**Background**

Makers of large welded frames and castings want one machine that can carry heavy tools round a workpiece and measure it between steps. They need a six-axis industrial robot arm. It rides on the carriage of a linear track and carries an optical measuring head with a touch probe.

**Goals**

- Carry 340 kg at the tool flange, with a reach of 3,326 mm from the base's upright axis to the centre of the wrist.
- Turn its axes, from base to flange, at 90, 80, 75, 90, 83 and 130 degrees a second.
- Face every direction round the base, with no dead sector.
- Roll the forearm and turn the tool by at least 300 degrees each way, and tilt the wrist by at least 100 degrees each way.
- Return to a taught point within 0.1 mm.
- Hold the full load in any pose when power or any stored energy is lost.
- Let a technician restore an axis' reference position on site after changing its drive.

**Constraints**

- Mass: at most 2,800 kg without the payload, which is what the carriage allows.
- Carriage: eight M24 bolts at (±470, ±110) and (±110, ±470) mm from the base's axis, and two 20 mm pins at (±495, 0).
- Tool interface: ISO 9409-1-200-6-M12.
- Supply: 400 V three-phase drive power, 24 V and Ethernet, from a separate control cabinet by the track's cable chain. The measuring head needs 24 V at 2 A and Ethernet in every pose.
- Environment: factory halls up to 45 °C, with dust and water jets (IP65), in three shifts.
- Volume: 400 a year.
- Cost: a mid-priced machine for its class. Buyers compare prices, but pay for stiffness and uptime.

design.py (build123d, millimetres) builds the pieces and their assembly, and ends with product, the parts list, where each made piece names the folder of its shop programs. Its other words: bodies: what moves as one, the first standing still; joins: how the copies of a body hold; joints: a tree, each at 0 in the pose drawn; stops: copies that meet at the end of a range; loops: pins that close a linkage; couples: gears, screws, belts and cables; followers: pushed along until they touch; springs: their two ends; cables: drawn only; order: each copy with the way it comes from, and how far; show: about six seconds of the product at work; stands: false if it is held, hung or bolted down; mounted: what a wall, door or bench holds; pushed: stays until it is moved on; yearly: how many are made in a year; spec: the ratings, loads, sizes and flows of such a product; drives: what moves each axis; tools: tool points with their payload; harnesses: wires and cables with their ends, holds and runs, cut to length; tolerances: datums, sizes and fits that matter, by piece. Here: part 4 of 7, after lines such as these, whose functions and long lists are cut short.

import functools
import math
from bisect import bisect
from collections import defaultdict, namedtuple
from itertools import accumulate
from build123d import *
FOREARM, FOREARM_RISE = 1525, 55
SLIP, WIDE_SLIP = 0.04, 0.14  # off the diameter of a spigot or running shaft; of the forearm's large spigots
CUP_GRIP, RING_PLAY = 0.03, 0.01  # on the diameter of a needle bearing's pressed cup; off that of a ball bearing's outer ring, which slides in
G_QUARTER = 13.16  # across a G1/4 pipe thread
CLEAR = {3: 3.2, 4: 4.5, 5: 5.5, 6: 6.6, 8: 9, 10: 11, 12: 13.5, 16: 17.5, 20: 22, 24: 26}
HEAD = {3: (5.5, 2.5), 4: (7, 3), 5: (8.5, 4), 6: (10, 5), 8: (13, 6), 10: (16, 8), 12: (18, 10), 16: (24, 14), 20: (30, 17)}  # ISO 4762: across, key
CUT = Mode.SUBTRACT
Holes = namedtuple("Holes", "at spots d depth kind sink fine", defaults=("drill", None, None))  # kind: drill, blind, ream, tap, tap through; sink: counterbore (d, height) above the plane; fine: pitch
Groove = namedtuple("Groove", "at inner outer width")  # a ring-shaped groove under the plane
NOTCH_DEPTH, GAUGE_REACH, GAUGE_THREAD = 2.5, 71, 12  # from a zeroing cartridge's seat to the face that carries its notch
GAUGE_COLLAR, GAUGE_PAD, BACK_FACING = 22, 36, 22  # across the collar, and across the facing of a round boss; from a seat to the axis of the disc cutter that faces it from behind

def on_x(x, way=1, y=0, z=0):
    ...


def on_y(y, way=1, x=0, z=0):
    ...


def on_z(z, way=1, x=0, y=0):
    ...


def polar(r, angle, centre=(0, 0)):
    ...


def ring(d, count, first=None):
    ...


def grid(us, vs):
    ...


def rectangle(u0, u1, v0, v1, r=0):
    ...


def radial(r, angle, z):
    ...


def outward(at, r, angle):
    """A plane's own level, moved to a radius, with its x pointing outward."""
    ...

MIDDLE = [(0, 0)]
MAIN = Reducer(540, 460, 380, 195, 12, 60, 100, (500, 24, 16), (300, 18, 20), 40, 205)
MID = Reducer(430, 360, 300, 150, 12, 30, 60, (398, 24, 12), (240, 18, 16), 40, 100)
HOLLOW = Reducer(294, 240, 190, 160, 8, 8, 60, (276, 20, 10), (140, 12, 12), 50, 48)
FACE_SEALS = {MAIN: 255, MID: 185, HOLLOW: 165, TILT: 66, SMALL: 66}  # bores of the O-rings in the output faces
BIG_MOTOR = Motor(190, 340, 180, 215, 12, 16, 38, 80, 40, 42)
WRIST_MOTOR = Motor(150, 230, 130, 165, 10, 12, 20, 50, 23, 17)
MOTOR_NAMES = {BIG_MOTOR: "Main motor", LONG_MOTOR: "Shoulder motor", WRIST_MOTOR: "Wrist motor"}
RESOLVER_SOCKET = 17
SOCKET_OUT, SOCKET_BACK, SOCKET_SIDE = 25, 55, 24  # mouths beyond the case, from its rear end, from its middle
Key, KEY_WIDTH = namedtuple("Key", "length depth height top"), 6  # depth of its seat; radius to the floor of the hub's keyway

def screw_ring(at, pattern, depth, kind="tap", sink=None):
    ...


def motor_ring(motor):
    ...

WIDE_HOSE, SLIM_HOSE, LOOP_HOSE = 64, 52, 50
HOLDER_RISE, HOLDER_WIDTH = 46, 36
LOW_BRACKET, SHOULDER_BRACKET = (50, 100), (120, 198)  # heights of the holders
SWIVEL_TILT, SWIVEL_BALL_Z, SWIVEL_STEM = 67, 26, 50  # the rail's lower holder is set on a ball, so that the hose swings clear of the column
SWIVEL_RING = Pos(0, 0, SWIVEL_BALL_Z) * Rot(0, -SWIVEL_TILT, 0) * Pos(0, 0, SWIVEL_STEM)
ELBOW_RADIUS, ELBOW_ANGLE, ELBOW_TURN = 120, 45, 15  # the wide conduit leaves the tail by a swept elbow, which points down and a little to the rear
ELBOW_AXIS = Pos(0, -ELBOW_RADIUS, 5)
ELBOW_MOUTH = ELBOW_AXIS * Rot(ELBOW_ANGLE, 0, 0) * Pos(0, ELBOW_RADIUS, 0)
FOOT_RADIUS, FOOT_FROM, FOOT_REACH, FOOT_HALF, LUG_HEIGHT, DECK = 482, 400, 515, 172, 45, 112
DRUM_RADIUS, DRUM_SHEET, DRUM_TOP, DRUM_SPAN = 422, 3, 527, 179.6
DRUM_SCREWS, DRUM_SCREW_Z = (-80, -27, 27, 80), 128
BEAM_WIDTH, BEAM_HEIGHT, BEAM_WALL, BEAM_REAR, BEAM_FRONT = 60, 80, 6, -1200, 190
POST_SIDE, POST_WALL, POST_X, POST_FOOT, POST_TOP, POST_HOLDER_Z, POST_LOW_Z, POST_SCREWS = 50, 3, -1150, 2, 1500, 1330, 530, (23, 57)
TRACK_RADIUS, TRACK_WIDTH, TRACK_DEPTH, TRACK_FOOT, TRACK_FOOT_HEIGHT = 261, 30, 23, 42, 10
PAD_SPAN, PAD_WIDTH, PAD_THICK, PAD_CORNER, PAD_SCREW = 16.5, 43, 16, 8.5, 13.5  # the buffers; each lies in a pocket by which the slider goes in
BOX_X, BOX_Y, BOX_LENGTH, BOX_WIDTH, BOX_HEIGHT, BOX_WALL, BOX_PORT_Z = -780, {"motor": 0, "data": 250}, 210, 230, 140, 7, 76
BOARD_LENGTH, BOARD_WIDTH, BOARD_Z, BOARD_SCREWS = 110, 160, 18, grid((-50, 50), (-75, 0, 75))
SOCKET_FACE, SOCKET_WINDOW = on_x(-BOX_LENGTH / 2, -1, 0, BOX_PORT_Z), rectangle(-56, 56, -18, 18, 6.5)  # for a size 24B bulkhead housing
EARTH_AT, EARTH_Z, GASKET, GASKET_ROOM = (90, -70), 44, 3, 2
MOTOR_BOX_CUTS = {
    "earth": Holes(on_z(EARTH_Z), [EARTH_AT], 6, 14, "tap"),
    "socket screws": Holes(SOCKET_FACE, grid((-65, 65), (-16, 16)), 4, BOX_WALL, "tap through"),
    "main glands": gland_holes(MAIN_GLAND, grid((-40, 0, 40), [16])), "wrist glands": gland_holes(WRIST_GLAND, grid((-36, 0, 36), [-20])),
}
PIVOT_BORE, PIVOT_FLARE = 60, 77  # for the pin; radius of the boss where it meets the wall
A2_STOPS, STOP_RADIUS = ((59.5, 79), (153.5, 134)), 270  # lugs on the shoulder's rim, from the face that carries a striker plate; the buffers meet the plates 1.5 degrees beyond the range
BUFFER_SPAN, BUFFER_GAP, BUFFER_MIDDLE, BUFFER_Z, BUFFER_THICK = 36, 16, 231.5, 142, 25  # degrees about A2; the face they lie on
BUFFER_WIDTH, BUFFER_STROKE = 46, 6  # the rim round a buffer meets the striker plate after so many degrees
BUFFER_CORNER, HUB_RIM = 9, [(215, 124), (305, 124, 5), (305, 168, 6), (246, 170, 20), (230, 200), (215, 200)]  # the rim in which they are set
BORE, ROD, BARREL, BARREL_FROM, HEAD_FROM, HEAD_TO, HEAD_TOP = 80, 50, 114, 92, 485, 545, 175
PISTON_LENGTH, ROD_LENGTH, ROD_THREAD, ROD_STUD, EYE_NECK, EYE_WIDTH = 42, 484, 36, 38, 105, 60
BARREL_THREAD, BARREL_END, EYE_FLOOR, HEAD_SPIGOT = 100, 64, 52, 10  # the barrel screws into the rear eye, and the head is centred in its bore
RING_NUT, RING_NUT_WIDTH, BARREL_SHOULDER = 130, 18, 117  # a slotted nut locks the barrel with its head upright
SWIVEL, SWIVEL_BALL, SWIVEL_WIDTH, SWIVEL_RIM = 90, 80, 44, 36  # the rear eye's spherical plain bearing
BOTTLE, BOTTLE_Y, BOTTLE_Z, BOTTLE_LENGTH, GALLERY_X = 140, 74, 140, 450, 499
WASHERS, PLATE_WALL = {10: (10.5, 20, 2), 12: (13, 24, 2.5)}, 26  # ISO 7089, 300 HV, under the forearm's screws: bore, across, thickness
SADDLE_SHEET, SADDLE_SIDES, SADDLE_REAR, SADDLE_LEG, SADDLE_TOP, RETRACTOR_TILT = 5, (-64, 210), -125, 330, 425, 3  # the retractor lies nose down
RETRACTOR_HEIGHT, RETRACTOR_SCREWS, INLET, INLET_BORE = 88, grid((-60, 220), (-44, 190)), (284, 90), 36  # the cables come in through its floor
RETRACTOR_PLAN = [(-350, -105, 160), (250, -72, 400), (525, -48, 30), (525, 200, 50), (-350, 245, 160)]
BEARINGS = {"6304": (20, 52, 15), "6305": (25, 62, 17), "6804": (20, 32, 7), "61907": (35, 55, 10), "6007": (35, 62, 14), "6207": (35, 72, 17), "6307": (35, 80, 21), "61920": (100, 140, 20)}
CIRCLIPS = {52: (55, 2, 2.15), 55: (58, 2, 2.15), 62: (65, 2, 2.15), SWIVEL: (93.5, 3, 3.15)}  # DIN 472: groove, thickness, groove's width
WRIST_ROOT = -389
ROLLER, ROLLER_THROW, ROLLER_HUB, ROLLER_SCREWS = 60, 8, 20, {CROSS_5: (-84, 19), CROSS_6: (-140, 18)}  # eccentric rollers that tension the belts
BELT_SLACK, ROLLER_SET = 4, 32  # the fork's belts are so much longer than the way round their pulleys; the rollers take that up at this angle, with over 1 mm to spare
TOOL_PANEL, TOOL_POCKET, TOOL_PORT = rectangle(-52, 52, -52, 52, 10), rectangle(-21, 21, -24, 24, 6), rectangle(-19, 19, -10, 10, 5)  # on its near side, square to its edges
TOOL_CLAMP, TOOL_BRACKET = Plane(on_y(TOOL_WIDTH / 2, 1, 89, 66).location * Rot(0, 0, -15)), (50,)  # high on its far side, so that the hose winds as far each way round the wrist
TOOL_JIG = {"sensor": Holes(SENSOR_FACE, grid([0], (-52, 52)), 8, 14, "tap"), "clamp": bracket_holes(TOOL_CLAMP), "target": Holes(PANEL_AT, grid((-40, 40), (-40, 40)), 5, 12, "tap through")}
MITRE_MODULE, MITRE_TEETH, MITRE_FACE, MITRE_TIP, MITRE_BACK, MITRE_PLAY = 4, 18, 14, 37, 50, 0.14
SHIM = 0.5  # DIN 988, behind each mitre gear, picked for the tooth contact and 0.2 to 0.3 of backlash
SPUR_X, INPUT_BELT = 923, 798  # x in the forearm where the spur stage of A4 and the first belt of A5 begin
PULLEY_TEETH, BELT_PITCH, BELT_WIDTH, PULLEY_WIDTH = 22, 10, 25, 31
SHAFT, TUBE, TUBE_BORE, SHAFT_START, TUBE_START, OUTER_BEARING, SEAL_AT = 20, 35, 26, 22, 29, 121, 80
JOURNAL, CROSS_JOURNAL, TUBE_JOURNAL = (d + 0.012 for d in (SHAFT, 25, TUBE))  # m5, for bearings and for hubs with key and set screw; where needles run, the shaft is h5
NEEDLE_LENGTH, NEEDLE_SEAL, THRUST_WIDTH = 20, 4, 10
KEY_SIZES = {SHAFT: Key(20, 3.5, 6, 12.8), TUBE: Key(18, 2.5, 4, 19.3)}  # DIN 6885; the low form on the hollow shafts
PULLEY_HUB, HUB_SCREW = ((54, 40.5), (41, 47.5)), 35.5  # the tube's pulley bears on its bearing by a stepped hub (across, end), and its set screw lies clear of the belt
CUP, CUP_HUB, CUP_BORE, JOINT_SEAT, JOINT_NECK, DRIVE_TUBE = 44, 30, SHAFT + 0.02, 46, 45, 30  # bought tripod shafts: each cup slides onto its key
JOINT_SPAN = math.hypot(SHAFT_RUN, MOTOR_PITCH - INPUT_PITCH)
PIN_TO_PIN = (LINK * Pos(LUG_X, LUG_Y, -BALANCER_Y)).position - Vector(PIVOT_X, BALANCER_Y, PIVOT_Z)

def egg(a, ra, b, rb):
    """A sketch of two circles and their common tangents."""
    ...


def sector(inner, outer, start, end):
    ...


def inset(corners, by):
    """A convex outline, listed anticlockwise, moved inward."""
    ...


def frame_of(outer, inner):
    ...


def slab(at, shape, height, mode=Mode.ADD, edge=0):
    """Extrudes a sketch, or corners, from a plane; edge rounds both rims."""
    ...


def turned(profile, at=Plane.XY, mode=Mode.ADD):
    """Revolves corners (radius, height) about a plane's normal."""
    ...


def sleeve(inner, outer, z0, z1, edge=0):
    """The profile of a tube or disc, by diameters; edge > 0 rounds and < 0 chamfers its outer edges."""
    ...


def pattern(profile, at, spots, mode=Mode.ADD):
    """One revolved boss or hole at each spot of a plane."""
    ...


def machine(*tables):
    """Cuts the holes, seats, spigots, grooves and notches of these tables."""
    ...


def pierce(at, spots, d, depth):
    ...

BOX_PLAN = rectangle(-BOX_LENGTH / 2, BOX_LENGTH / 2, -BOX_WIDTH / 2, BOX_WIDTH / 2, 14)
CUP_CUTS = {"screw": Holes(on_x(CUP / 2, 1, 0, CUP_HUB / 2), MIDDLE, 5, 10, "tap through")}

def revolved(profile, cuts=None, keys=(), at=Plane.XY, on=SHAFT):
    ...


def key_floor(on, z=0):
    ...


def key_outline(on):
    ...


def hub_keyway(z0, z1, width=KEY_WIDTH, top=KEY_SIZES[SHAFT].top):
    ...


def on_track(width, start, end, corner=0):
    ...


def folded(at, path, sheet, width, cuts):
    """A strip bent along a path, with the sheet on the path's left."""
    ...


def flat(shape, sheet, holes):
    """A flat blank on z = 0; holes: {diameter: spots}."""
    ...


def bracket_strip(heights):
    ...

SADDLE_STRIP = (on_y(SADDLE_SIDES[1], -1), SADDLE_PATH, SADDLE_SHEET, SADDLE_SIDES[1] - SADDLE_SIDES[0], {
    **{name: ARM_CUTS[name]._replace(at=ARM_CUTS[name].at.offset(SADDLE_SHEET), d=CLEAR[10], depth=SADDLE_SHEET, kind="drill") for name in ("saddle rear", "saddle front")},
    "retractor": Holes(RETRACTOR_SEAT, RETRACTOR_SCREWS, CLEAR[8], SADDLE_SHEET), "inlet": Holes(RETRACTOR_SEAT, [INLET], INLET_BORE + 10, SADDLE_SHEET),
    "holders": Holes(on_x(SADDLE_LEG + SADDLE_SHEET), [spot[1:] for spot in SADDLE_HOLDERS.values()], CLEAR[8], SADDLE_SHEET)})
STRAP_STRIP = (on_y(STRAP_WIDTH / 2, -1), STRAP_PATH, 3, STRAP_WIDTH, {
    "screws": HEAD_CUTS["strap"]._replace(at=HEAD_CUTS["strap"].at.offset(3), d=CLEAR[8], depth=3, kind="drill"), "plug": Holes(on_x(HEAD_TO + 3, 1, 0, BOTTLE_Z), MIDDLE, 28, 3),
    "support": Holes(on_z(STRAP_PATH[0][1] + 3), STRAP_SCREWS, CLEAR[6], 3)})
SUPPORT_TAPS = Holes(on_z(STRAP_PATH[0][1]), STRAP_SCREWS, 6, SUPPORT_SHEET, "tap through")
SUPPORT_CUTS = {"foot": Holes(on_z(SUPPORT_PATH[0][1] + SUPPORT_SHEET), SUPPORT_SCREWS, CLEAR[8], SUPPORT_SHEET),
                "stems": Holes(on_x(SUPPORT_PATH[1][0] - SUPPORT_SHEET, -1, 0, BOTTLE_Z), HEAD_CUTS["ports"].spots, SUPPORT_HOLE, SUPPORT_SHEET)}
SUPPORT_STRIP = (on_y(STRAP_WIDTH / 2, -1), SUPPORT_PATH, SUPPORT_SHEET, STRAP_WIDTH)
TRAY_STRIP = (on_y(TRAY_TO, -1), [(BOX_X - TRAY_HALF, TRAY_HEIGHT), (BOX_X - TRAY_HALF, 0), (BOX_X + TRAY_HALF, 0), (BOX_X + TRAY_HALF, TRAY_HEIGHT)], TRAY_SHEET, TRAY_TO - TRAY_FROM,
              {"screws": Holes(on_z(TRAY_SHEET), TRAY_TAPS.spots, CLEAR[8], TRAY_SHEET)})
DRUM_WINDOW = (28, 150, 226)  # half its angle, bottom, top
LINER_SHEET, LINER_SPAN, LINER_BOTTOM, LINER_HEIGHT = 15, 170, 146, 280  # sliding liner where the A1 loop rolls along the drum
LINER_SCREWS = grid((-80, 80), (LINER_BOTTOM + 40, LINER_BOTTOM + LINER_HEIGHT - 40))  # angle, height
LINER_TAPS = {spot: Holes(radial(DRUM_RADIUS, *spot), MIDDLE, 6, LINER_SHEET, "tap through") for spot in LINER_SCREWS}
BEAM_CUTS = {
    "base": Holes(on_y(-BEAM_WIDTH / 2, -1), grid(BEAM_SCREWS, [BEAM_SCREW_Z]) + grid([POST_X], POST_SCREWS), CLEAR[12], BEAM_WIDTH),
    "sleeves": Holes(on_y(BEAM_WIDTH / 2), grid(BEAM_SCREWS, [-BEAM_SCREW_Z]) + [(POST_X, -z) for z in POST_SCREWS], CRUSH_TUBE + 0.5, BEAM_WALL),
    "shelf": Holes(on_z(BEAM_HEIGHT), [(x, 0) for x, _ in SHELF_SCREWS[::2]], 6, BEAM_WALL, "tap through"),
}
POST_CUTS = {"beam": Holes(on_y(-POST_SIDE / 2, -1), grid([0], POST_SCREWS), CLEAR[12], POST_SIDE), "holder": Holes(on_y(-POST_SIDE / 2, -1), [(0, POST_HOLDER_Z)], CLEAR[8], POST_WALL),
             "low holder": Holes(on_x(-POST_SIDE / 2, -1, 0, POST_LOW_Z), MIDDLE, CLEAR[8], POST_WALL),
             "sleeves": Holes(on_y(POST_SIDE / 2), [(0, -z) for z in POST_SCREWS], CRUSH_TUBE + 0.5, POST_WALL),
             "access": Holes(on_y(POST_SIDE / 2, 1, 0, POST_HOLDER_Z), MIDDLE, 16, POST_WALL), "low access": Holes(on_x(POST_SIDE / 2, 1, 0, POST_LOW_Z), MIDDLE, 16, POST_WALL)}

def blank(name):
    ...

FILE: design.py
def make_lid_gasket():
    with BuildPart() as gasket:
        slab(Plane.XY, frame_of(BOX_PLAN, inset(BOX_PLAN, BOX_WALL + 1)), GASKET)
    return gasket.part


def make_shoulder_buffer():
    with BuildPart() as buffer:
        slab(Plane.XY, sector(STOP_RADIUS - BUFFER_WIDTH / 2, STOP_RADIUS + BUFFER_WIDTH / 2, -BUFFER_SPAN / 2, BUFFER_SPAN / 2), BUFFER_THICK)
        fillet(buffer.edges().filter_by(Axis.Z), BUFFER_CORNER)
        fillet(buffer.faces().sort_by(Axis.Z)[-1].edges(), 3)
        machine({"screw": Holes(on_z(PAD_THICK), [(STOP_RADIUS, 0)], CLEAR[8], PAD_THICK, sink=(15, BUFFER_THICK - PAD_THICK))})
    return buffer.part


def make_stop_buffer():
    return flat(on_track(PAD_WIDTH, 0, PAD_SPAN, PAD_CORNER), PAD_THICK, {CLEAR[8]: [polar(TRACK_RADIUS, PAD_SCREW)]})


def make_hand_hole_cover():
    return blank("hatch")


def make_accumulator_support():
    return folded(*SUPPORT_STRIP, {**SUPPORT_CUTS, "guard": SUPPORT_TAPS})


def make_low_bracket():
    return folded(*bracket_strip(LOW_BRACKET))


def make_hose_bracket():
    return folded(*bracket_strip(TOOL_BRACKET))


def make_cable_tray():
    return folded(*TRAY_STRIP)


def make_shoulder_bracket():
    return folded(*bracket_strip(SHOULDER_BRACKET))


def make_retractor_saddle():
    return folded(*SADDLE_STRIP)


def make_accumulator_guard():
    return folded(*STRAP_STRIP)


def drum_screws(window):
    return grid(DRUM_SCREWS, [DRUM_SCREW_Z]) + ([] if window else LINER_SCREWS)


def drum_half(window):
    with BuildPart() as half:
        slab(on_z(DECK), sector(DRUM_RADIUS, DRUM_RADIUS + DRUM_SHEET, -DRUM_SPAN / 2, DRUM_SPAN / 2), DRUM_TOP - DECK)
        machine({spot: Holes(radial(DRUM_RADIUS + DRUM_SHEET, *spot), MIDDLE, CLEAR[6], 2 * DRUM_SHEET) for spot in drum_screws(window)})
        if window:
            angle, bottom, top = DRUM_WINDOW
            slab(on_z(bottom), sector(DRUM_RADIUS - 5, DRUM_RADIUS + 10, -angle, angle), top - bottom, CUT)
    return half.part


def make_drum_front():
    return drum_half(False)


def make_drum_rear():
    return drum_half(True)


def make_drum_liner():
    with BuildPart() as liner:
        slab(on_z(LINER_BOTTOM), sector(DRUM_RADIUS - LINER_SHEET, DRUM_RADIUS, -LINER_SPAN / 2, LINER_SPAN / 2), LINER_HEIGHT)
        machine({spot: holes._replace(depth=LINER_SHEET + 1) for spot, holes in LINER_TAPS.items()})
    return liner.part


def box_tube(at, wide, high, wall, length, cuts):
    corners = rectangle(-wide / 2, wide / 2, -high / 2, high / 2, 2 * wall)
    with BuildPart() as tube:
        slab(at, corners, length)
        slab(at, inset(corners, wall), length, CUT)
        machine(cuts)
    return tube.part


def make_side_beam():
    return box_tube(on_x(BEAM_REAR, 1, 0, BEAM_HEIGHT / 2), BEAM_WIDTH, BEAM_HEIGHT, BEAM_WALL, BEAM_FRONT - BEAM_REAR, BEAM_CUTS)


def make_cable_post():
    return box_tube(on_z(POST_FOOT), POST_SIDE, POST_SIDE, POST_WALL, POST_TOP - POST_FOOT, POST_CUTS)


def make_resolver_board():
    return flat(rectangle(-BOARD_LENGTH / 2, BOARD_LENGTH / 2, -BOARD_WIDTH / 2, BOARD_WIDTH / 2), 1.6, {CLEAR[3]: BOARD_SCREWS})


# ================================================================ bought units
def reducer_sizes(size):
    """Radii of the carrier, its bearing seats and the case's bore; radius and places of the posts through the discs."""
    carrier = size.carrier / 2
    if size.length > 100 and size is not HOLLOW:
        return carrier, carrier - 6, size.pilot / 2 - 17, 0.2 * carrier, ring(1.3 * carrier, 3, 60)
    return carrier, carrier - 3, size.pilot / 2 - 12, 11 if size is HOLLOW else 8, ring(*size.out_ring[:2])


def cranks_of(size):
    return ring(0.56 * size.carrier, 3, 0) if size in (MAIN, MID) else []


def reducer_case(size):
    carrier, _, bore, _, _ = reducer_sizes(size)
    length, pilot = size.length, size.pilot / 2 - SLIP / 2
    pilot_end = size.back + min(25, 0.14 * length)
    nose = [(pilot, -size.front), (pilot, -size.nose, -1)] if size.front > size.nose else []
    with BuildPart() as case:
        turned([(bore, -length), (pilot - 7, -length, -3), (pilot - 7, -pilot_end), (pilot, -pilot_end, -1), (pilot, -size.back - 7), (pilot - 2.3, -size.back - 7), (pilot - 2.3, -size.back - 3),
                (pilot, -size.back - 3), (pilot, -size.back), (size.flange / 2, -size.back, -1), (size.flange / 2, -size.front, -2), *nose, (bore, -size.nose),
                (bore, -0.34 * length), (carrier + 5, -0.34 * length), (carrier + 5, -0.66 * length), (bore, -0.66 * length)])
        pattern(sleeve(0, 8, -0.65 * length, -0.35 * length), Plane.XY, ring(size.carrier + 10, 30))  # the pin ring
        sunk = 11 * (size is HOLLOW)
        machine({"ring": screw_ring(on_z(-size.front - sunk), size.case_ring, size.back - size.front, "drill", (20, sunk) if sunk else None)})
    return case.part


def reducer_carrier(size):
    carrier, seat, _, post, posts = reducer_sizes(size)
    length, hole = size.length, size.bore / 2 + 0.03
    rear = 0.86 * length if cranks_of(size) else length
    mouth = {MAIN: [(33, 0), (33, -40), (hole, -40)], MID: [(hole, 0)]}.get(size, [(30, 0), (30, -4), (hole, -4)])
    with BuildPart() as part:
        turned([(hole, -0.33 * length), (seat, -0.33 * length), (seat, -0.21 * length), (carrier - SLIP / 2, -0.21 * length), (carrier - SLIP / 2, 0, -1), *mouth])
        turned([(hole, -rear), (carrier, -rear), (carrier, -0.79 * length), (seat, -0.79 * length), (seat, -0.67 * length), (hole, -0.67 * length)])
        pattern(sleeve(0, 2 * post, -0.67 * length, -0.33 * length), Plane.XY, posts)
        cuts = {"output": screw_ring(Plane.XY, size.out_ring, length, "drill") if size is HOLLOW else output_threads(size)}
        if size in FACE_SEALS:
            cuts["seal"] = Groove(Plane.XY, FACE_SEALS[size] - 1, FACE_SEALS[size] + 7, 2.3)
        if cranks_of(size):
            cuts["cranks"] = Holes(on_z(-0.2 * length), cranks_of(size), 0.2 * carrier, length)
        machine(cuts)
    return part.part


def output_threads(size):
    return screw_ring(Plane.XY, size.out_ring, 1.7 * size.out_ring[2], "tap through")


def reducer_disc(size):
    """A cycloid disc; its lobes stand clear of the pins."""
    carrier, _, _, post, posts = reducer_sizes(size)
    lobes, thick = 29, 0.14 * size.length
    with BuildPart() as disc:
        with BuildSketch():
            with BuildLine():
                for k in range(2 * lobes):
                    a = k * 180 / lobes
                    ThreePointArc(polar(carrier - 1.2, a), polar(carrier - 1.2 + (1.6 if k % 2 else -1.6), a + 90 / lobes), polar(carrier - 1.2, a + 180 / lobes))
            make_face()
            Circle(size.bore / 2 + 4.03, mode=CUT)
            with Locations(posts):
                Circle(post, mode=CUT)
            for spot in cranks_of(size):
                with Locations(spot):
                    Circle(0.15 * carrier, mode=CUT)
        extrude(amount=thick)
    return disc.part


def reducer_crank(size):
    """A crankshaft with its spur gear, drawn to the pitch circle."""
    pin, lobe, gear = 0.05 * size.carrier, 0.075 * size.carrier, min(0.28 * size.carrier - size.bore / 2 - 0.5, 0.24 * size.carrier)
    steps = [(0, 0.97), (gear, 0.97), (gear, 0.88), (pin, 0.88), (pin, 0.66), (lobe, 0.66), (lobe, 0.34), (pin, 0.34), (pin, 0.2), (0, 0.2)]
    return revolved([(r, -share * size.length) for r, share in steps])


def reducer_bearing(size):
    _, seat, bore, _, _ = reducer_sizes(size)
    return revolved(sleeve(2 * seat + 0.06, 2 * bore, 0, 0.13 * size.length - 0.04, -0.5))


def reducer_seal(size):
    carrier, _, bore, _, _ = reducer_sizes(size)
    top, deep = -size.nose - 1, 0.07 * size.length
    return revolved([(carrier, top), (carrier, top - deep), (carrier + 2, top - deep), (carrier + 3, top - 2), (bore - 2, top - 2), (bore - 2, top - deep), (bore, top - deep), (bore, top)])


SHAFT_END, GEAR_WEB = Holes(on_z(-BIG_MOTOR.reach, -1), MIDDLE, 12, 28, "tap"), 20  # DIN 332 DR M12, for the screw that holds the input gear


def input_gear(stem, hub=90):
    """The reducer's input gear, in the motor's coordinates."""
    bore = BIG_MOTOR.shaft / 2
    with BuildPart() as gear:
        turned([(10, -stem), (20, -stem, -1), (20, -hub), (30, -hub, -1), (30, -5, -1), (bore, -5), (bore, -BIG_MOTOR.reach), (CLEAR[12] / 2, -BIG_MOTOR.reach),
                (CLEAR[12] / 2, -BIG_MOTOR.reach - GEAR_WEB), (10, -BIG_MOTOR.reach - GEAR_WEB)])
        hub_keyway(-BIG_MOTOR.reach, 0, 10, bore + 3.3)
    return gear.part


def eccentric(size):
    """The input shaft of a wrist reducer; its eccentrics are drawn centred."""
    r, length = size.bore / 2, size.length
    end = FOREARM + WRIST_ROOT - SPUR_X if size is HOLLOW else length + 20
    inside = [(20, -8), (20, -end)] if size is HOLLOW else [(0, -8), (0, 10 - length), (SHAFT / 2, 10 - length), (SHAFT / 2, -end)]
    with BuildPart() as shaft:
        turned([(r, -end, -0.5), (r, 0.05 - 0.67 * length), (r + 4, 0.05 - 0.67 * length), (r + 4, -0.05 - 0.33 * length), (r, -0.05 - 0.33 * length), (r, -8), *inside])
        if size is not HOLLOW:
            hub_keyway(-end, 10 - length)
    return shaft.part


def motor_housing(motor):
    half, length, room, journal = motor.square / 2, motor.length, 0.41 * motor.square, motor.shaft / 2 + 20
    notch = motor.circle / math.sqrt(8) - HEAD[motor.screw][0] / 2 - 3
    corner = [(half, notch, 3), (notch, notch, 10), (notch, half, 3)]
    body = [(*polar(math.hypot(u, v), math.degrees(math.atan2(v, u)) + 90 * k), r) for k in range(4) for u, v, r in corner]
    with BuildPart() as housing:
        slab(Plane.XY, rectangle(-half, half, -half, half, -12), motor.ear)
        slab(on_z(motor.ear), body, length - 14 - motor.ear)
        for share in (0.13, 0.6):  # seams of the end shields
            slab(on_z(share * length), frame_of(rectangle(-half - 2, half + 2, -half - 2, half + 2), rectangle(1 - half, half - 1, 1 - half, half - 1)), 2, CUT)
        turned([(0, -4), (motor.pilot / 2 - SLIP / 2, -4, -0.5), (motor.pilot / 2 - SLIP / 2, 0), (room, 0), (room, length, 5), (0, length)])
        for side, r in ((-SOCKET_SIDE, motor.socket / 2), (SOCKET_SIDE, RESOLVER_SOCKET / 2)):
            turned([(0, -5), (r + 4, -5), (r + 4, 6), (r, 6), (r, SOCKET_OUT), (0, SOCKET_OUT)], on_x(half, 1, side, length - SOCKET_BACK))
        steps = [(0, -0.1), (motor.shaft / 2 + 1, -0.1), (motor.shaft / 2 + 1, 0.02), (journal, 0.02), (journal, 0.09), (room, 0.09), (room, 0.63), (journal, 0.63), (journal, 0.7),
                 (room - 6, 0.7), (room - 6, 0.86), (30, 0.86), (30, 0.97), (0, 0.97)]
        turned([(r, share * length) for r, share in steps], mode=CUT)
        machine({"flange": screw_ring(on_z(motor.ear), motor_ring(motor), motor.ear, "drill")})
    return housing.part


def motor_ring_part(motor, inner, outer, start, end):
    return revolved(sleeve(inner, outer, start * motor.length, end * motor.length, -0.5))


def motor_stator(motor):
    room, gap = 0.41 * motor.square, 0.28 * motor.square
    steps = [(gap + 3, 0.1), (room - 5, 0.1), (room - 5, 0.15), (room, 0.15), (room, 0.57), (room - 5, 0.57), (room - 5, 0.62), (gap + 3, 0.62), (gap + 3, 0.57), (gap, 0.57), (gap, 0.15), (gap + 3, 0.15)]
    return revolved([(r, share * motor.length) for r, share in steps])


def motor_rotor(motor):
    r, magnets, length = (motor.shaft + JOURNAL - SHAFT) / 2, 0.28 * motor.square - 1, motor.length
    key, top = (KEY_WIDTH, KEY_SIZES[SHAFT].top - 0.3) if motor is WRIST_MOTOR else (10, r + 3)
    with BuildPart() as rotor:
        turned([(0, -motor.reach), (r, -motor.reach, -0.8), (r, 0.09 * length + 0.04), (r + 5, 0.09 * length + 0.04), (r + 5, 0.15 * length), (magnets, 0.15 * length), (magnets, 0.57 * length),
                (r + 5, 0.57 * length), (r + 5, 0.63 * length - 0.04), (r, 0.63 * length - 0.04), (r, 0.95 * length), (0, 0.95 * length)])
        slab(on_z(5 - motor.reach), rectangle(0, top, -key / 2, key / 2), motor.reach - 30)
        if motor is not WRIST_MOTOR:
            machine({"end": SHAFT_END})
    return rotor.part


MOTOR_PARTS = {  # shape, share of the mass, finish
    "housing": (motor_housing, 0.2, "black paint"), "stator": (motor_stator, 0.4, "copper"), "rotor": (motor_rotor, 0.25, "steel"),
    "bearing": (lambda m: motor_ring_part(m, m.shaft + 0.06, m.shaft + 40, 0, 0.07), 0.01, "ground steel"),
    "brake": (lambda m: motor_ring_part(m, m.shaft + 1, 0.82 * m.square - 12, 0.71, 0.85), 0.12, "zinc steel"),
    "resolver": (lambda m: motor_ring_part(m, m.shaft + 1, 60, 0.87, 0.95), 0.01, "brass"),
}


def bearing_ring(name, outer):
    bore, outside, width = BEARINGS[name]
    middle = {"6804": 23, "6007": 46}.get(name, bore + 0.36 * (outside - bore))
    race = lambda gap: [(middle / 2 + gap, 0), (middle / 2 + gap, 0.3 * width - gap), (middle / 2 + 0.4 + gap, 0.3 * width - gap), (middle / 2 + 0.4 + gap, 0.7 * width + gap), (middle / 2 + gap, 0.7 * width + gap), (middle / 2 + gap, width)]
    return revolved([*race(0.02), ((outside - RING_PLAY) / 2, width, -0.5), ((outside - RING_PLAY) / 2, 0, -0.5)] if outer else [*race(0), (bore / 2, width, -0.5), (bore / 2, 0, -0.5)])


def thrust_washer(housing):
    """Half of a 51104; the balls and their cage are drawn as a ring on the shaft washer."""
    return revolved(sleeve(21, 35, THRUST_WIDTH - 3, THRUST_WIDTH, -0.3) if housing else [(SHAFT / 2, 0), (17.5, 0, -0.3), (17.5, 3), (16.5, 3), (16.5, THRUST_WIDTH - 3), (11.5, THRUST_WIDTH - 3), (11.5, 3), (SHAFT / 2, 3)])


TRIPOD_HUB, TRIPOD_ROLLER, TRIPOD_REACH = 24, 12, 18.3


def make_shaft_cup():
    """The closed outer race of a tripod joint, with three tracks."""
    with BuildPart() as cup:
        turned([(0, 0), (CUP / 2, 0, -1), (CUP / 2, JOINT_SEAT + CUP / 2, CUP / 2), (0, JOINT_SEAT + CUP / 2)])
        turned([(0, 0), (CUP_BORE / 2 + 1, 0), (CUP_BORE / 2, 1), (CUP_BORE / 2, CUP_HUB), (0, CUP_HUB)], mode=CUT)
        hub_keyway(0, CUP_HUB)
        turned(sleeve(0, TRIPOD_HUB + 3, CUP_HUB + 3, JOINT_SEAT + CUP), mode=CUT)
        for angle in (0, 120, 240):
            slab(outward(on_z(CUP_HUB + 3), 0, angle), rectangle(0, TRIPOD_REACH + 1.2, -TRIPOD_ROLLER / 2 - 0.1, TRIPOD_ROLLER / 2 + 0.1), CUP, CUT)
        machine(CUP_CUTS)
    return cup.part


def make_drive_shaft():
    """A tube with a tripod at each end; its rollers and their needles are drawn as one."""
    half = TRIPOD_ROLLER / 2
    end = [(0, -half - 1), (TRIPOD_HUB / 2, -half - 1), (TRIPOD_HUB / 2, half + 1), (SHAFT / 2, half + 1), (SHAFT / 2, JOINT_NECK), (DRIVE_TUBE / 2, JOINT_NECK, -2)]
    with BuildPart() as shaft:
        turned(end + [(r, JOINT_SPAN - z, *edge) for r, z, *edge in end[::-1]])
        turned(sleeve(0, DRIVE_TUBE - 6, JOINT_NECK + 10, JOINT_SPAN - JOINT_NECK - 10), mode=CUT)
        for angle, z in grid((0, 120, 240), (0, JOINT_SPAN)):
            turned(sleeve(0, TRIPOD_ROLLER, 0, TRIPOD_REACH - 8), radial(8, angle, z))
    return shaft.part


def make_shaft_boot():
    pleats = [(CUP / 2 + 1.5, 2), (CUP / 2 + 1.5, 14), (16, 22), (20, 27), (14, 32), (17, 36), (12, 40)]
    with BuildPart() as boot:
        turned([*pleats, (12, JOINT_NECK), (SHAFT / 2, JOINT_NECK), *((r - 2, z) for r, z in pleats[:1:-1]), (14, 2)])
        Sphere(CUP / 2, mode=CUT)
    return boot.part


def make_zeroing_cartridge():
    """Under its cap is the thread for the zeroing probe, which follows the feeler into the notch on the next link."""
    return revolved([(2.05, 7 - GAUGE_REACH), (4, 7 - GAUGE_REACH, -0.5), (4, -GAUGE_THREAD), (6, -GAUGE_THREAD, -1), (6, 0), (GAUGE_COLLAR / 2, 0, -0.5), (GAUGE_COLLAR / 2, 12, -1.5), (0, 12), (0, 8), (2.05, 8)])


def make_zeroing_feeler():
    """At rest its spring holds it 1 off the next link; it can give way 4 into the cap."""
    return revolved([(0, 1 - GAUGE_REACH), (2, 3 - GAUGE_REACH), (2, 4), (0, 4)])


def circlip(bore):
    groove, thick, _ = CIRCLIPS[bore]
    with BuildPart() as clip:
        slab(on_z(-thick), sector(bore / 2 - 2.5, groove / 2, 15, 345), thick)
    return clip.part


def o_ring(bore, cord):
    with BuildPart() as seal:
        Torus((bore + cord) / 2, cord / 2)
    return seal.part


def lip_seal(bore, outside, width):
    """Drawn as fitted, without the oversize of its rubber rim and lip."""
    return revolved([(bore / 2, 0), (outside / 2, 0), (outside / 2, width), (outside / 2 - 1.5, width), (outside / 2 - 1.5, 2), (bore / 2 + 2, 2), (bore / 2 + 1.5, width - 1), (bore / 2, width - 1)])


def make_end_cap():
    """Its rubber rim is drawn a little oversize."""
    return revolved([(0, -1.5), (13.5, -1.5), (13.5, -8), (15.1, -8, -0.5), (15.1, 0), (0, 0)])


def make_lead_coupler():
    return revolved([(0, -24), (4, -24), (11, -16, 3), (11, -1), (10, 0), (11, 1), (11, 16, 3), (4, 24), (0, 24)])


def make_key(on):
    """Key and seat have the nominal width; the grip comes from their h9 and P9 bands."""
    with BuildPart() as key:
        slab(key_floor(on), key_outline(on), KEY_SIZES[on].height)
    return key.part


PULLEY_RADIUS = PULLEY_TEETH * BELT_PITCH / (2 * math.pi) - 0.9  # over the teeth
PULLEY_CUTS = {"screw": Holes(on_x(PULLEY_RADIUS - 2.5, 1, 0, PULLEY_WIDTH / 2), MIDDLE, 5, 19, "tap through")}
HOLLOW_PULLEY_CUTS = {"screw": PULLEY_CUTS["screw"]._replace(depth=12.5)}
HUB_CUTS = {"screw": Holes(on_x(PULLEY_HUB[0][0] / 2, 1, 0, HUB_SCREW), MIDDLE, 5, 8, "tap through")}


def pulley(bore, flanged, hub=()):
    rim = 37 if flanged else PULLEY_RADIUS - 3
    with BuildPart() as wheel:
        turned([(bore / 2, 0), (rim, 0), (rim, 2), (PULLEY_RADIUS, 2), (PULLEY_RADIUS, PULLEY_WIDTH - 2), (rim, PULLEY_WIDTH - 2), (rim, PULLEY_WIDTH), (bore / 2, PULLEY_WIDTH)])
        for across, end in hub:
            turned(sleeve(bore, across, PULLEY_WIDTH, end))
        with BuildSketch(on_z(2)):
            with PolarLocations(PULLEY_RADIUS, PULLEY_TEETH):
                Polygon((1, -4.2), (1, 4.2), (-2.5, 2.6), (-2.5, -2.6), align=None)
        extrude(amount=PULLEY_WIDTH - 4, mode=CUT)
        hub_keyway(0, 2 * PULLEY_WIDTH, top=KEY_SIZES[bore].top)
        machine(HUB_CUTS if hub else PULLEY_CUTS if bore == SHAFT else HOLLOW_PULLEY_CUTS)
    return wheel.part


def belt(centres, *rollers):
    """Round both pulleys and any roller. Teeth are drawn on the straight runs only."""
    wheels = [((0, 0), PULLEY_RADIUS), ((centres, 0), PULLEY_RADIUS), *((polar(ROLLER_THROW, ROLLER_SET, (centres + u, v)), ROLLER / 2 + 2.5) for u, v in rollers)]
    runs = [(a, ra, b, rb, math.degrees(math.atan2(b[1] - a[1], b[0] - a[0]) - math.acos((ra - rb) / math.dist(a, b)))) for (a, ra), (b, rb) in zip(wheels, wheels[1:] + wheels[:1])]
    with BuildPart() as band:
        with BuildSketch(on_z(3)):
            for more, mode in ((2, Mode.ADD), (0, CUT)):
                with BuildLine():
                    for (a, ra, b, rb, out), following in zip(runs, runs[1:] + runs[:1]):
                        Line(polar(ra + more, out, a), polar(rb + more, out, b))
                        ThreePointArc(*(polar(rb + more, out + (following[-1] - out) % 360 * share, b) for share in (0, 0.5, 1)))
                make_face(mode=mode)
            for a, ra, b, rb, out in runs:
                start, way = (polar(rb - 1, out, b), out - 90) if rb < ra else (polar(ra - 1, out, a), out + 90)
                with Locations([polar(s, way, start) for s in range(20 if ra == rb else 3, round(math.dist(a, b)) - 19, BELT_PITCH)]):
                    Rectangle(3, 5, rotation=out)
        extrude(amount=BELT_WIDTH)
    return band.part


def make_tension_hub():
    return revolved(sleeve(0, 30, 0, ROLLER_HUB), {"screw": Holes(on_z(ROLLER_HUB), [(-ROLLER_THROW, 0)], 8.5, ROLLER_HUB)})


def make_tension_roller():
    return revolved([(15.03, 0.5), (ROLLER / 2, 0.5, -0.5), (ROLLER / 2, 27.5, -0.5), (24, 27.5), (24, ROLLER_HUB), (15.03, ROLLER_HUB)])


def hexagon(across, z0, z1, mode):
    slab(on_z(z0), ring(across / math.cos(math.radians(30)), 6), z1 - z0, mode)


def screw(thread, length, head="Cap"):
    across, key = HEAD[thread]
    high, r = (thread, across / 2) if head == "Cap" else (0.55 * thread, 0.875 * thread)
    crown = [(r, high, -0.1 * thread)] if head == "Cap" else [(r, 0.15 * high), (0.8 * r, 0.7 * high), (0.5 * r, high)]
    with BuildPart() as bolt:
        turned([(0, -length), (thread / 2, -length, -0.5), (thread / 2, 0), (r, 0), *crown, (0, high)])
        hexagon(key if head == "Cap" else key - 1, 0.4 * high, high, CUT)
    return bolt.part


def headless(thread, length, key):
    with BuildPart() as body:
        turned(sleeve(0, thread, -length, 0, -0.6))
        hexagon(key, -0.5 * min(thread, length), 0, CUT)
    return body.part


def shoulder_screw(length):
    with BuildPart() as bolt:
        turned([(0, -11), (3, -11, -0.5), (3, 0), (4, 0), (4, length), (6.5, length), (6.5, length + 5.5, -0.5), (0, length + 5.5)])
        hexagon(4, length + 2, length + 5.5, CUT)
    return bolt.part


def make_nut():
    with BuildPart() as nut:
        hexagon(18, 0, 10.8, Mode.ADD)
        turned([(0, 10.8), (8.4, 10.8), (7.2, 14.4), (0, 14.4)])
        Hole(6)
    return nut.part


def make_ring_nut():
    with BuildPart() as nut:
        turned([(BARREL_THREAD / 2, 0), (RING_NUT / 2, 0, -4), (RING_NUT / 2, RING_NUT_WIDTH, -0.5), (BARREL_THREAD / 2, RING_NUT_WIDTH)])
        for angle in range(45, 360, 90):
            slab(outward(Plane.XY, RING_NUT / 2, angle), rectangle(-5, 5, -6, 6), RING_NUT_WIDTH, CUT)
    return nut.part


def swivel_ring(outer):
    """One ring of a spherical plain bearing; the outer one is drawn with its press fit."""
    half, ball, back = (SWIVEL_RIM / 2, SWIVEL_BALL / 2 + 0.03, SWIVEL / 2 + 0.015) if outer else (SWIVEL_WIDTH / 2, SWIVEL_BALL / 2, PIVOT_BORE / 2)
    lip = math.sqrt(ball ** 2 - half ** 2)
    with BuildPart() as part:
        with BuildSketch(Plane.XZ):
            with BuildLine():
                ThreePointArc((lip, -half), (ball, 0), (lip, half))
                Polyline((lip, half), (back, half), (back, -half), (lip, -half))
            make_face()
        revolve(axis=Axis.Z)
    return part.part


def plug(thread, length, collar, high, key=0):
    with BuildPart() as body:
        turned([(0, -length), (thread / 2, -length, -1), (thread / 2, 0), (collar / 2, 0), (collar / 2, high, min(5, high / 3)), (0, high)])
        if key:
            hexagon(key, high - 7.5, high, CUT)
    return body.part


def make_pressure_gauge():
    with BuildPart() as gauge:
        turned([(0, -12), (G_QUARTER / 2, -12, -1), (G_QUARTER / 2, 6), (32, 6, 3), (32, 26), (34, 26), (34, 32, 2), (29, 32), (29, 30), (0, 30)])
        hexagon(22, 0, 6, Mode.ADD)
    return gauge.part


def bottle(less):
    r, neck = BOTTLE / 2 - less, 24 - less
    return [(neck, 8 + 3 * less), (neck, 52 + less, 6), (r, 75 + less, 50 - less), (r, BOTTLE_LENGTH - 8 - less, 55 - less)]

def make_accumulator_shell():
    with BuildPart() as shell:
        turned([(0, -22), (15, -22, -1), (15, 0), (24, 0), *bottle(0)[1:], (13, BOTTLE_LENGTH - 4), (13, BOTTLE_LENGTH + 28, 3), (0, BOTTLE_LENGTH + 28)])
        hexagon(55, 14, 34, Mode.ADD)
        turned([(0, -22), (8, -22), (8, 29), *bottle(7), (7, BOTTLE_LENGTH - 15), (7, BOTTLE_LENGTH + 8), (10, BOTTLE_LENGTH + 8), (10, BOTTLE_LENGTH + 15), (0, BOTTLE_LENGTH + 15)], mode=CUT)
    return shell.part


def make_accumulator_bladder():
    r, top, corner = bottle(7)[-1]
    return revolved([(0, 130), (r, 130, corner), (r, top, corner), (7, top), (7, top + 23), (10, top + 23), (10, top + 30), (3, top + 30), (3, top - 3), (r - 3, top - 3, corner - 3), (r - 3, 133, corner - 3), (0, 133)])


def make_bellows():
    length, folds = PIN_TO_PIN.length - EYE_NECK - HEAD_TO, 22
    pleats = [(50 if k % 2 else 40 if 0 < k < folds else 29, k * length / folds) for k in range(folds + 1)]
    return revolved(pleats + [(r - 3, z) for r, z in pleats[::-1]])


HOLDER_THREAD = Holes(on_z(0, -1), MIDDLE, 8, 12, "tap through")


def holder(hose):
    with BuildPart() as clamp:
        turned(sleeve(0, hose + 16, -HOLDER_WIDTH / 2, HOLDER_WIDTH / 2, 3), on_x(0, 1, 0, HOLDER_RISE))
        slab(Plane.XY, rectangle(-14, 14, -20, 20, 4), HOLDER_RISE)
        slab(on_z(HOLDER_RISE), rectangle(-12, 12, -9, 9, 3), hose / 2 + 17)  # the latch
        turned(sleeve(0, hose, -HOLDER_WIDTH, HOLDER_WIDTH), on_x(0, 1, 0, HOLDER_RISE), CUT)
        machine({"foot": HOLDER_THREAD})
    return clamp.part


def make_swivel_holder():
    ring_at, bore_at = Plane(SWIVEL_RING), Plane(SWIVEL_RING * on_x(0).location)
    with BuildPart() as clamp:
        turned([(0, 0), (18, 0), (18, 6), (15, SWIVEL_BALL_Z - 4, 1), (0, SWIVEL_BALL_Z - 4)])
        with Locations((0, 0, SWIVEL_BALL_Z)):
            Sphere(13)
        turned(sleeve(0, 16, -SWIVEL_STEM, 0), ring_at)
        turned(sleeve(0, SLIM_HOSE + 16, -HOLDER_WIDTH / 2, HOLDER_WIDTH / 2, 3), bore_at)
        slab(ring_at, rectangle(-12, 12, -9, 9, 3), SLIM_HOSE / 2 + 17)  # the latch
        turned(sleeve(0, SLIM_HOSE, -HOLDER_WIDTH, HOLDER_WIDTH), bore_at, CUT)
        machine({"foot": HOLDER_THREAD})
    return clamp.part


def make_conduit_elbow():
    with BuildSketch() as wall:
        Circle(WIDE_HOSE / 2 + 6)
        Circle(WIDE_HOSE / 2 + 3, mode=CUT)
    with BuildPart() as elbow:
        add(grommet(WIDE_HOSE, WIDE_HOSE + 12))
        revolve(on_z(ELBOW_AXIS.position.Z) * wall.face(), Axis.X.located(ELBOW_AXIS), ELBOW_ANGLE)
        turned(sleeve(WIDE_HOSE, WIDE_HOSE + 14, 0, 16), Plane(ELBOW_MOUTH))
    return elbow.part


def grommet(hose, hole, length=20):
    r = hole / 2 + 0.8  # squeezed into its hole
    return revolved([(hose / 2, -length), (r, -length, -1), (r, 0), (r + 4, 0), (r + 4, 5, 2), (hose / 2, 5, 2)])


def gland(size):
    """Drawn tightened, with its seal and its contact spring on the cable."""
    bore, r = size.cable / 2, size.thread / 2
    with BuildPart() as body:
        hexagon(size.across, 0, 4, Mode.ADD)
        hexagon(size.across, 8, size.length - 5, Mode.ADD)
        turned([(0, -BOX_WALL), (r, -BOX_WALL, -0.6), (r, size.length, 2), (0, size.length)])
        turned(sleeve(0, 2 * bore, -BOX_WALL, size.length), mode=CUT)
    return body.part


def make_data_socket():
    with BuildPart() as socket:
        turned([(0, -12), (10, -12, -0.6), (10, 0), (RESOLVER_SOCKET / 2, 4), (RESOLVER_SOCKET / 2, 22), (7, 22), (7, 10), (0, 10)])
        hexagon(24, 0, 4, Mode.ADD)
    return socket.part


def make_bulkhead_socket():
    with BuildPart() as socket:
        slab(Plane.XY, rectangle(-70, 70, -21.5, 21.5, 4), 4)
        slab(on_z(4), rectangle(-60, 60, -21.5, 21.5, 5), 25)
        slab(on_z(14), rectangle(-56, 56, -18, 18, 2), 15, CUT)
        slab(Plane.XY, inset(SOCKET_WINDOW, 1), -10)
        pierce(on_z(4), MOTOR_BOX_CUTS["socket screws"].spots, CLEAR[4], 4)
    return socket.part


RETRACTOR_THREADS = Holes(on_z(0, -1), [(x, -y) for x, y in RETRACTOR_SCREWS], 8, 12, "tap through")
OUTLET_Y, HOSE_Z, OUTLET_BORE, OUTLET_RADIUS, OUTLET_BEND, OUTLET_ROLL = 5, 45, 64, 110, 40, 55
ANCHOR_X, ANCHOR_Y, SLIDER_X, SPRING_SEAT = 410, 160, -185, 470  # inside the retractor
HOSE_SLIDER, HOSE_SLIDER_LENGTH, PAY_OUT = 74, 30, 600
RETRACTOR_LATCHES = [(-350, 70, 180), (190, -75, -87), (385, -60, -85), (100, 222, 87)]  # across the seam of its shells: x, y, the way each faces
OUTLET_AXIS = Pos(SPRING_SEAT, OUTLET_Y, HOSE_Z) * Rot(OUTLET_ROLL, 0, 0) * Pos(0, 0, -OUTLET_RADIUS)
OUTLET = OUTLET_AXIS * Rot(0, OUTLET_BEND, 0) * on_x(0, 1, 0, OUTLET_RADIUS).location


def outlet_bend(d, mode=Mode.ADD):
    with BuildSketch(mode=Mode.PRIVATE) as bore:
        Circle(d / 2)
    revolve(OUTLET_AXIS * (on_x(0, 1, 0, OUTLET_RADIUS) * bore.face()), Axis.Y.located(OUTLET_AXIS), OUTLET_BEND, mode=mode)
    turned(sleeve(0, d, 0, 30), Plane(OUTLET), mode)


def make_retractor_housing():
    """The hose lies in a U inside. Its outgoing leg is clamped in a slider, which a spring round the hose pushes back along an open-sided guide."""
    with BuildPart() as housing:
        slab(Plane.XY, RETRACTOR_PLAN, RETRACTOR_HEIGHT, edge=22)
        slab(on_z(8), inset(RETRACTOR_PLAN, 5), RETRACTOR_HEIGHT - 13, CUT, 17)
        pattern(sleeve(0, 16, 4, RETRACTOR_THREADS.depth), Plane.XY, RETRACTOR_SCREWS)  # threaded inserts
        slab(on_z(RETRACTOR_HEIGHT / 2 - 1), frame_of(inset(RETRACTOR_PLAN, -2), inset(RETRACTOR_PLAN, 1.5)), 2, CUT)  # the seam of its two shells
        for x, y, way in RETRACTOR_LATCHES:
            side = Plane(Pos(x, y) * radial(-3, way, RETRACTOR_HEIGHT / 2).location)
            slab(side, rectangle(-20, 20, -17, 17, 4), 8)
            slab(side, rectangle(-24, 12, -10, 10, 4), 14, edge=2)
        outlet_bend(72)
        turned(sleeve(0, 86, 8, 30, 4), Plane(OUTLET))
        rear, front, guide = SLIDER_X - HOSE_SLIDER_LENGTH, SLIDER_X + PAY_OUT, HOSE_SLIDER / 2 + 0.2  # the slider's guide, with a shoulder at each end
        turned([(33, rear - 6), (guide + 4, rear - 6), (guide + 4, SPRING_SEAT + 6), (OUTLET_BORE / 2, SPRING_SEAT + 6), (OUTLET_BORE / 2, SPRING_SEAT), (35.5, SPRING_SEAT), (35.5, front), (guide, front), (guide, rear), (32, rear)],
               on_x(0, 1, OUTLET_Y, HOSE_Z))
        slab(on_y(OUTLET_Y, 1, 0, HOSE_Z), rectangle(rear - 8, front - HOSE_SLIDER_LENGTH, -29, 29), HOSE_SLIDER, CUT)
        outlet_bend(OUTLET_BORE, CUT)
        turned([(0, 14), (OUTLET_BORE / 2 - 1, 14), (38, 31), (0, 31)], Plane(OUTLET), CUT)  # its flared mouth
        turned(sleeve(SLIM_HOSE, 76, -12, 12), on_x(ANCHOR_X, 1, ANCHOR_Y, HOSE_Z))
        turned(sleeve(0, INLET_BORE + 8, -SADDLE_SHEET - 2, 4), on_z(0, 1, *INLET))  # a collar keeps the cables off the saddle's edge
        pierce(on_z(8), [INLET], INLET_BORE, 20)
        machine({"feet": RETRACTOR_THREADS})
    return housing.part


SCANNER_AXIS = Plane((18, -42, 96), (-math.cos(math.radians(12.5)), 0, -math.sin(math.radians(12.5))), (0, -1, 0))  # on its near side, with x up its handle
SCANNER_WIDTH, SCANNER_LENGTH, SCANNER_WINDOWS, SCANNER_WINDOW = 56, 212, (28, 86), rectangle(-17, 17, -11, 11, 4)
KNOB_AT, LENS_AT = on_y(-42, -1, -40, 26), on_y(-44, -1, 58, 114)


def make_sensor_body():
    """The bracket that carries scanner, camera and probe."""
    with BuildPart() as body:
        slab(Plane.XY, rectangle(-60, 62, -62, 62, 8), 6)
        slab(on_y(30, -1), [(-56, 5), (62, 5), (62, 80), (40, 80), (36, 124, 4), (12.5, 121, 4), (23.5, 68), (-56, 48, 6)], 72)
        slab(on_y(-36, -1), [(-14, 16, 5), (50, 16, 5), (50, 62, 5), (-14, 45, 5)], 8, CUT)
        pierce(on_z(6), TOOL_JIG["sensor"].spots, CLEAR[8], 6)
    return body.part


def make_scanner():
    side = [(0, -23), (112, -24, 30), (140, -45, 25), (190, -45, 22), (SCANNER_LENGTH, -22, 14), (SCANNER_LENGTH, 22, 14), (190, 45, 22), (140, 45, 25), (112, 24, 30), (0, 23)]
    with BuildPart() as scanner:
        slab(SCANNER_AXIS.offset(-SCANNER_WIDTH), side, SCANNER_WIDTH, edge=8)
        for x in SCANNER_WINDOWS:
            slab(Plane(SCANNER_AXIS.location * Pos(x, 0, -4)), SCANNER_WINDOW, 5, CUT)
        slab(SCANNER_AXIS.offset(-5), egg((150, 0), 20, (176, 0), 24), 6, CUT)  # the recess round its markers
        pattern(sleeve(0, 12, -6, -1, 1.5), SCANNER_AXIS, [(146, 0), (178, -11), (178, 11)])
        add(make_sensor_body(), mode=CUT)
    return scanner.part


def make_camera():
    """The camera with its hood, on the rail that also takes the probe."""
    with BuildPart() as camera:
        slab(on_y(24, -1), [(62, 14), (83, 14), (83, 62), (76, 62), (76, 86), (94, 92, 5), (88, 140, 4), (30, 134, 4), (36, 124), (40, 80), (62, 80)], 68)
        turned([(0, -4), (24, -4), (24, 4), (57, 20, 3), (57, 27), (53, 27), (22, 12), (0, 12)], Plane((62, -10, 135), (0, 1, 0), (-1, 0, 12)))
        turned(sleeve(14, 26, -2, 5, 1), LENS_AT)
    return camera.part


def make_touch_probe():
    with BuildPart() as probe:
        turned([(0, 0), (15, 0), (15, 8), (23, 16, 6), (23, 46), (21.5, 47), (23, 48), (23, 80, 10), (8, 94), (4, 94), (4, 104), (2, 106), (2, 134), (4, 137, 2), (4, 143, 3), (0, 143)], on_x(83, 1, -20, 42))
    return probe.part


TARGET_SHEET, TARGET_BOSS, PRISM, PRISM_TOP = 3, 66, 30, 7


def make_target_plate():
    with BuildPart() as plate:
        slab(Plane.XY, inset(TOOL_PANEL, 1.5), TARGET_SHEET)
        turned([(PRISM / 2, TARGET_SHEET), (TARGET_BOSS / 2, TARGET_SHEET), (TARGET_BOSS / 2 - 2, 12, 2), (24, 12), (PRISM / 2 - 2, PRISM_TOP + 1), (PRISM / 2 - 2, PRISM_TOP), (PRISM / 2, PRISM_TOP)])
        pierce(on_z(TARGET_SHEET), TOOL_JIG["target"].spots, CLEAR[5], TARGET_SHEET)
    return plate.part


def make_tool_plug():
    with BuildPart() as cap:
        slab(on_z(-10), inset(TOOL_PORT, -0.5), 10)  # squeezed into its hole
        slab(Plane.XY, inset(TOOL_PORT, -3), 3, edge=1)
    return cap.part


def make_beam_cap():
    rim = rectangle(-BEAM_WIDTH / 2, BEAM_WIDTH / 2, -BEAM_HEIGHT / 2, BEAM_HEIGHT / 2, 2 * BEAM_WALL)
    with BuildPart() as cap:
        slab(Plane.XY, rim, 5, edge=1.5)
        slab(on_z(-16), frame_of(inset(rim, BEAM_WALL - 0.04), inset(rim, BEAM_WALL + 2)), 16)
    return cap.part


# ================================================================ layout: every copy with its place, body, joins and step
PLACES, BODIES, JOINS, JOINTS, STOPS, COUPLES, HOLDS, SOCKETS = defaultdict(list), defaultdict(list), [], [], [], [], {}, {}
X, Y, Z, DOWN = (1, 0, 0), (0, 1, 0), (0, 0, 1), (0, 0, -1)


def point(frame, *xyz):
    return [round(v, 4) for v in (frame * Pos(*xyz)).position]


def direction(frame, way):
    return [round(v, 7) for v in ((frame * Pos(*way)).position - frame.position).normalized()]


def put(piece, body, *places):
    names = [f"{piece}-{len(PLACES[piece]) + k + 1}" for k in range(len(places))]
    PLACES[piece] += places
    BODIES[body] += names
    return names


def step(names, frame, way=Z, travel=300):
    return {"put": names, "from": direction(frame, way), "travel": travel}


def fit(piece, body, place, way=Z, travel=300, press=None):
    """One copy, which comes along its own axis; press: the copy that it is pressed into or onto."""
    names = put(piece, body, place)
    if press:
        JOINS.append([names[0], press, "press"])
    return step(names, place, way, travel)


def last(piece):
    return f"{piece}-{len(PLACES[piece])}"


def group(name, steps, frame, way=Z, travel=400):
    return [{"group": name, "steps": steps}, step([f"@{name}"], frame, way, travel)]


def screws(size, body, frame, holes, rise=0, flip=False):
    """A screw in each hole, with its head bearing rise above their plane; flip: from the other side."""
    face = frame * holes.at.offset(rise).location
    places = [face * Pos(*spot) * Rot(180 * flip, 0, 0) for spot in holes.spots]
    return step(put(size, body, *places), places[0], Z, int(size.rpartition("x")[2]) + 5)


def hinge(name, on, moves, frame, axis=Z, **more):
    JOINTS.append({"name": name, "type": "hinge", "on": on, "moves": moves, "at": point(frame, 0, 0, 0), "axis": direction(frame, axis), **more})


def spindle(name, on, frame, drive, between, **how):
    """A shaft that follows another joint."""
    hinge(name, on, name, frame)
    COUPLES.append({"follows": name, "drive": drive, "between": between, **how})


def bearing(size, place, way, outer, shaft, inner):
    """The inner ring is pressed on; the outer one slides into its seat."""
    names = put(f"Bearing {size} outer ring", outer, place) + put(f"Bearing {size} inner ring", inner, place)
    JOINS.append([names[1], shaft, "press"])
    return step(names, place, way, 420)


def key(shaft, body, frame, z, on=SHAFT):
    return fit("Key" if on == SHAFT else "Low key", body, frame * Pos(0, 0, z), X, 8, shaft)


def shim(body, frame, on=SHAFT, way=DOWN, travel=40):
    return fit(f"Shim {on}", body, frame * Pos(0, 0, MITRE_BACK - SHIM), way, travel)


def washed_screws(size, thread, body, frame, holes, rise):
    """A hardened washer on each seat, and its screw."""
    face = frame * holes.at.offset(rise).location
    return [step(put(f"Washer M{thread}", body, *[face * Pos(*spot) for spot in holes.spots]), face, Z, 10), screws(size, body, frame, holes, rise + WASHERS[thread][2])]


def reducer(label, size, place, case_body, carrier_body, shaft):
    """The reducer with the O-rings on its pilot and its output face."""
    level = lambda share: place * Pos(0, 0, -share * size.length)
    names = put(f"{label} case", case_body, place) + put(f"{label} carrier", carrier_body, place) + put(f"{label} seal", case_body, place)
    names += put(f"{label} bearing", case_body, level(0.34), level(0.66) * Rot(180, 0, 0)) + put(f"{label} disc", carrier_body, level(0.49), level(0.65))
    if cranks_of(size):
        names += put(f"{label} crank", carrier_body, *[place * Pos(*spot) for spot in cranks_of(size)])
    face_seal = [fit(f"O-ring {FACE_SEALS[size]}", carrier_body, place * Pos(0, 0, -1.15))] if size in FACE_SEALS else []
    return [{"put": names + list(shaft)}, fit(f"O-ring {size.pilot - 5}", case_body, place * Pos(0, 0, -size.back - 5), DOWN), *face_seal]


def motor(axis, size, place, body, rotor_body):
    label = MOTOR_NAMES[size]
    names = [name for part in ("housing", "stator", "brake", "resolver") for name in put(f"{label} {part}", body, place)]
    names += put(f"{label} bearing", body, *[place * Pos(0, 0, share * size.length) for share in (0.02, 0.63)]) + put(f"{label} rotor", rotor_body, place)
    SOCKETS[axis] = (names[0], place * Pos(size.square / 2 + SOCKET_OUT, 0, size.length - SOCKET_BACK))
    return step(names, place)


def motor_screws(size, place, body):
    return screws("Screw M10x30" if size is WRIST_MOTOR else "Screw M12x35", body, place, screw_ring(on_z(size.ear), motor_ring(size), 0))


def main_drive(axis, size, place, body):
    """A motor goes in with the reducer's input gear keyed and screwed to its shaft."""
    rotor = f"{axis} rotor"
    steps = [motor(axis, size, place, body, rotor), fit(f"{axis} input gear", rotor, place, DOWN), screws("Screw M12x35", rotor, place, SHAFT_END, GEAR_WEB)]
    return [*group(f"{axis} motor", steps, place), motor_screws(size, place, body)]


def key_screw(body, hub, cuts, travel, on=SHAFT):
    """The set screw of a hub, which bears on its key."""
    return fit("Set screw M5x8", body, hub * on_x(on / 2 - KEY_SIZES[on].depth + KEY_SIZES[on].height + 8, 1, 0, cuts["screw"].at.origin.Z).location, Z, travel)


def keyed_pulley(piece, body, place, shaft, travel=20, on=SHAFT, cuts=PULLEY_CUTS, way=Z):
    return [fit(piece, body, place, way, press=shaft), key_screw(body, place, cuts, travel, on)]


def zeroing(body, frame, hole):
    place = frame * hole.at.location
    return step(put("Zeroing cartridge", body, place) + put("Zeroing feeler", body, place), place, Z, GAUGE_REACH + 5)
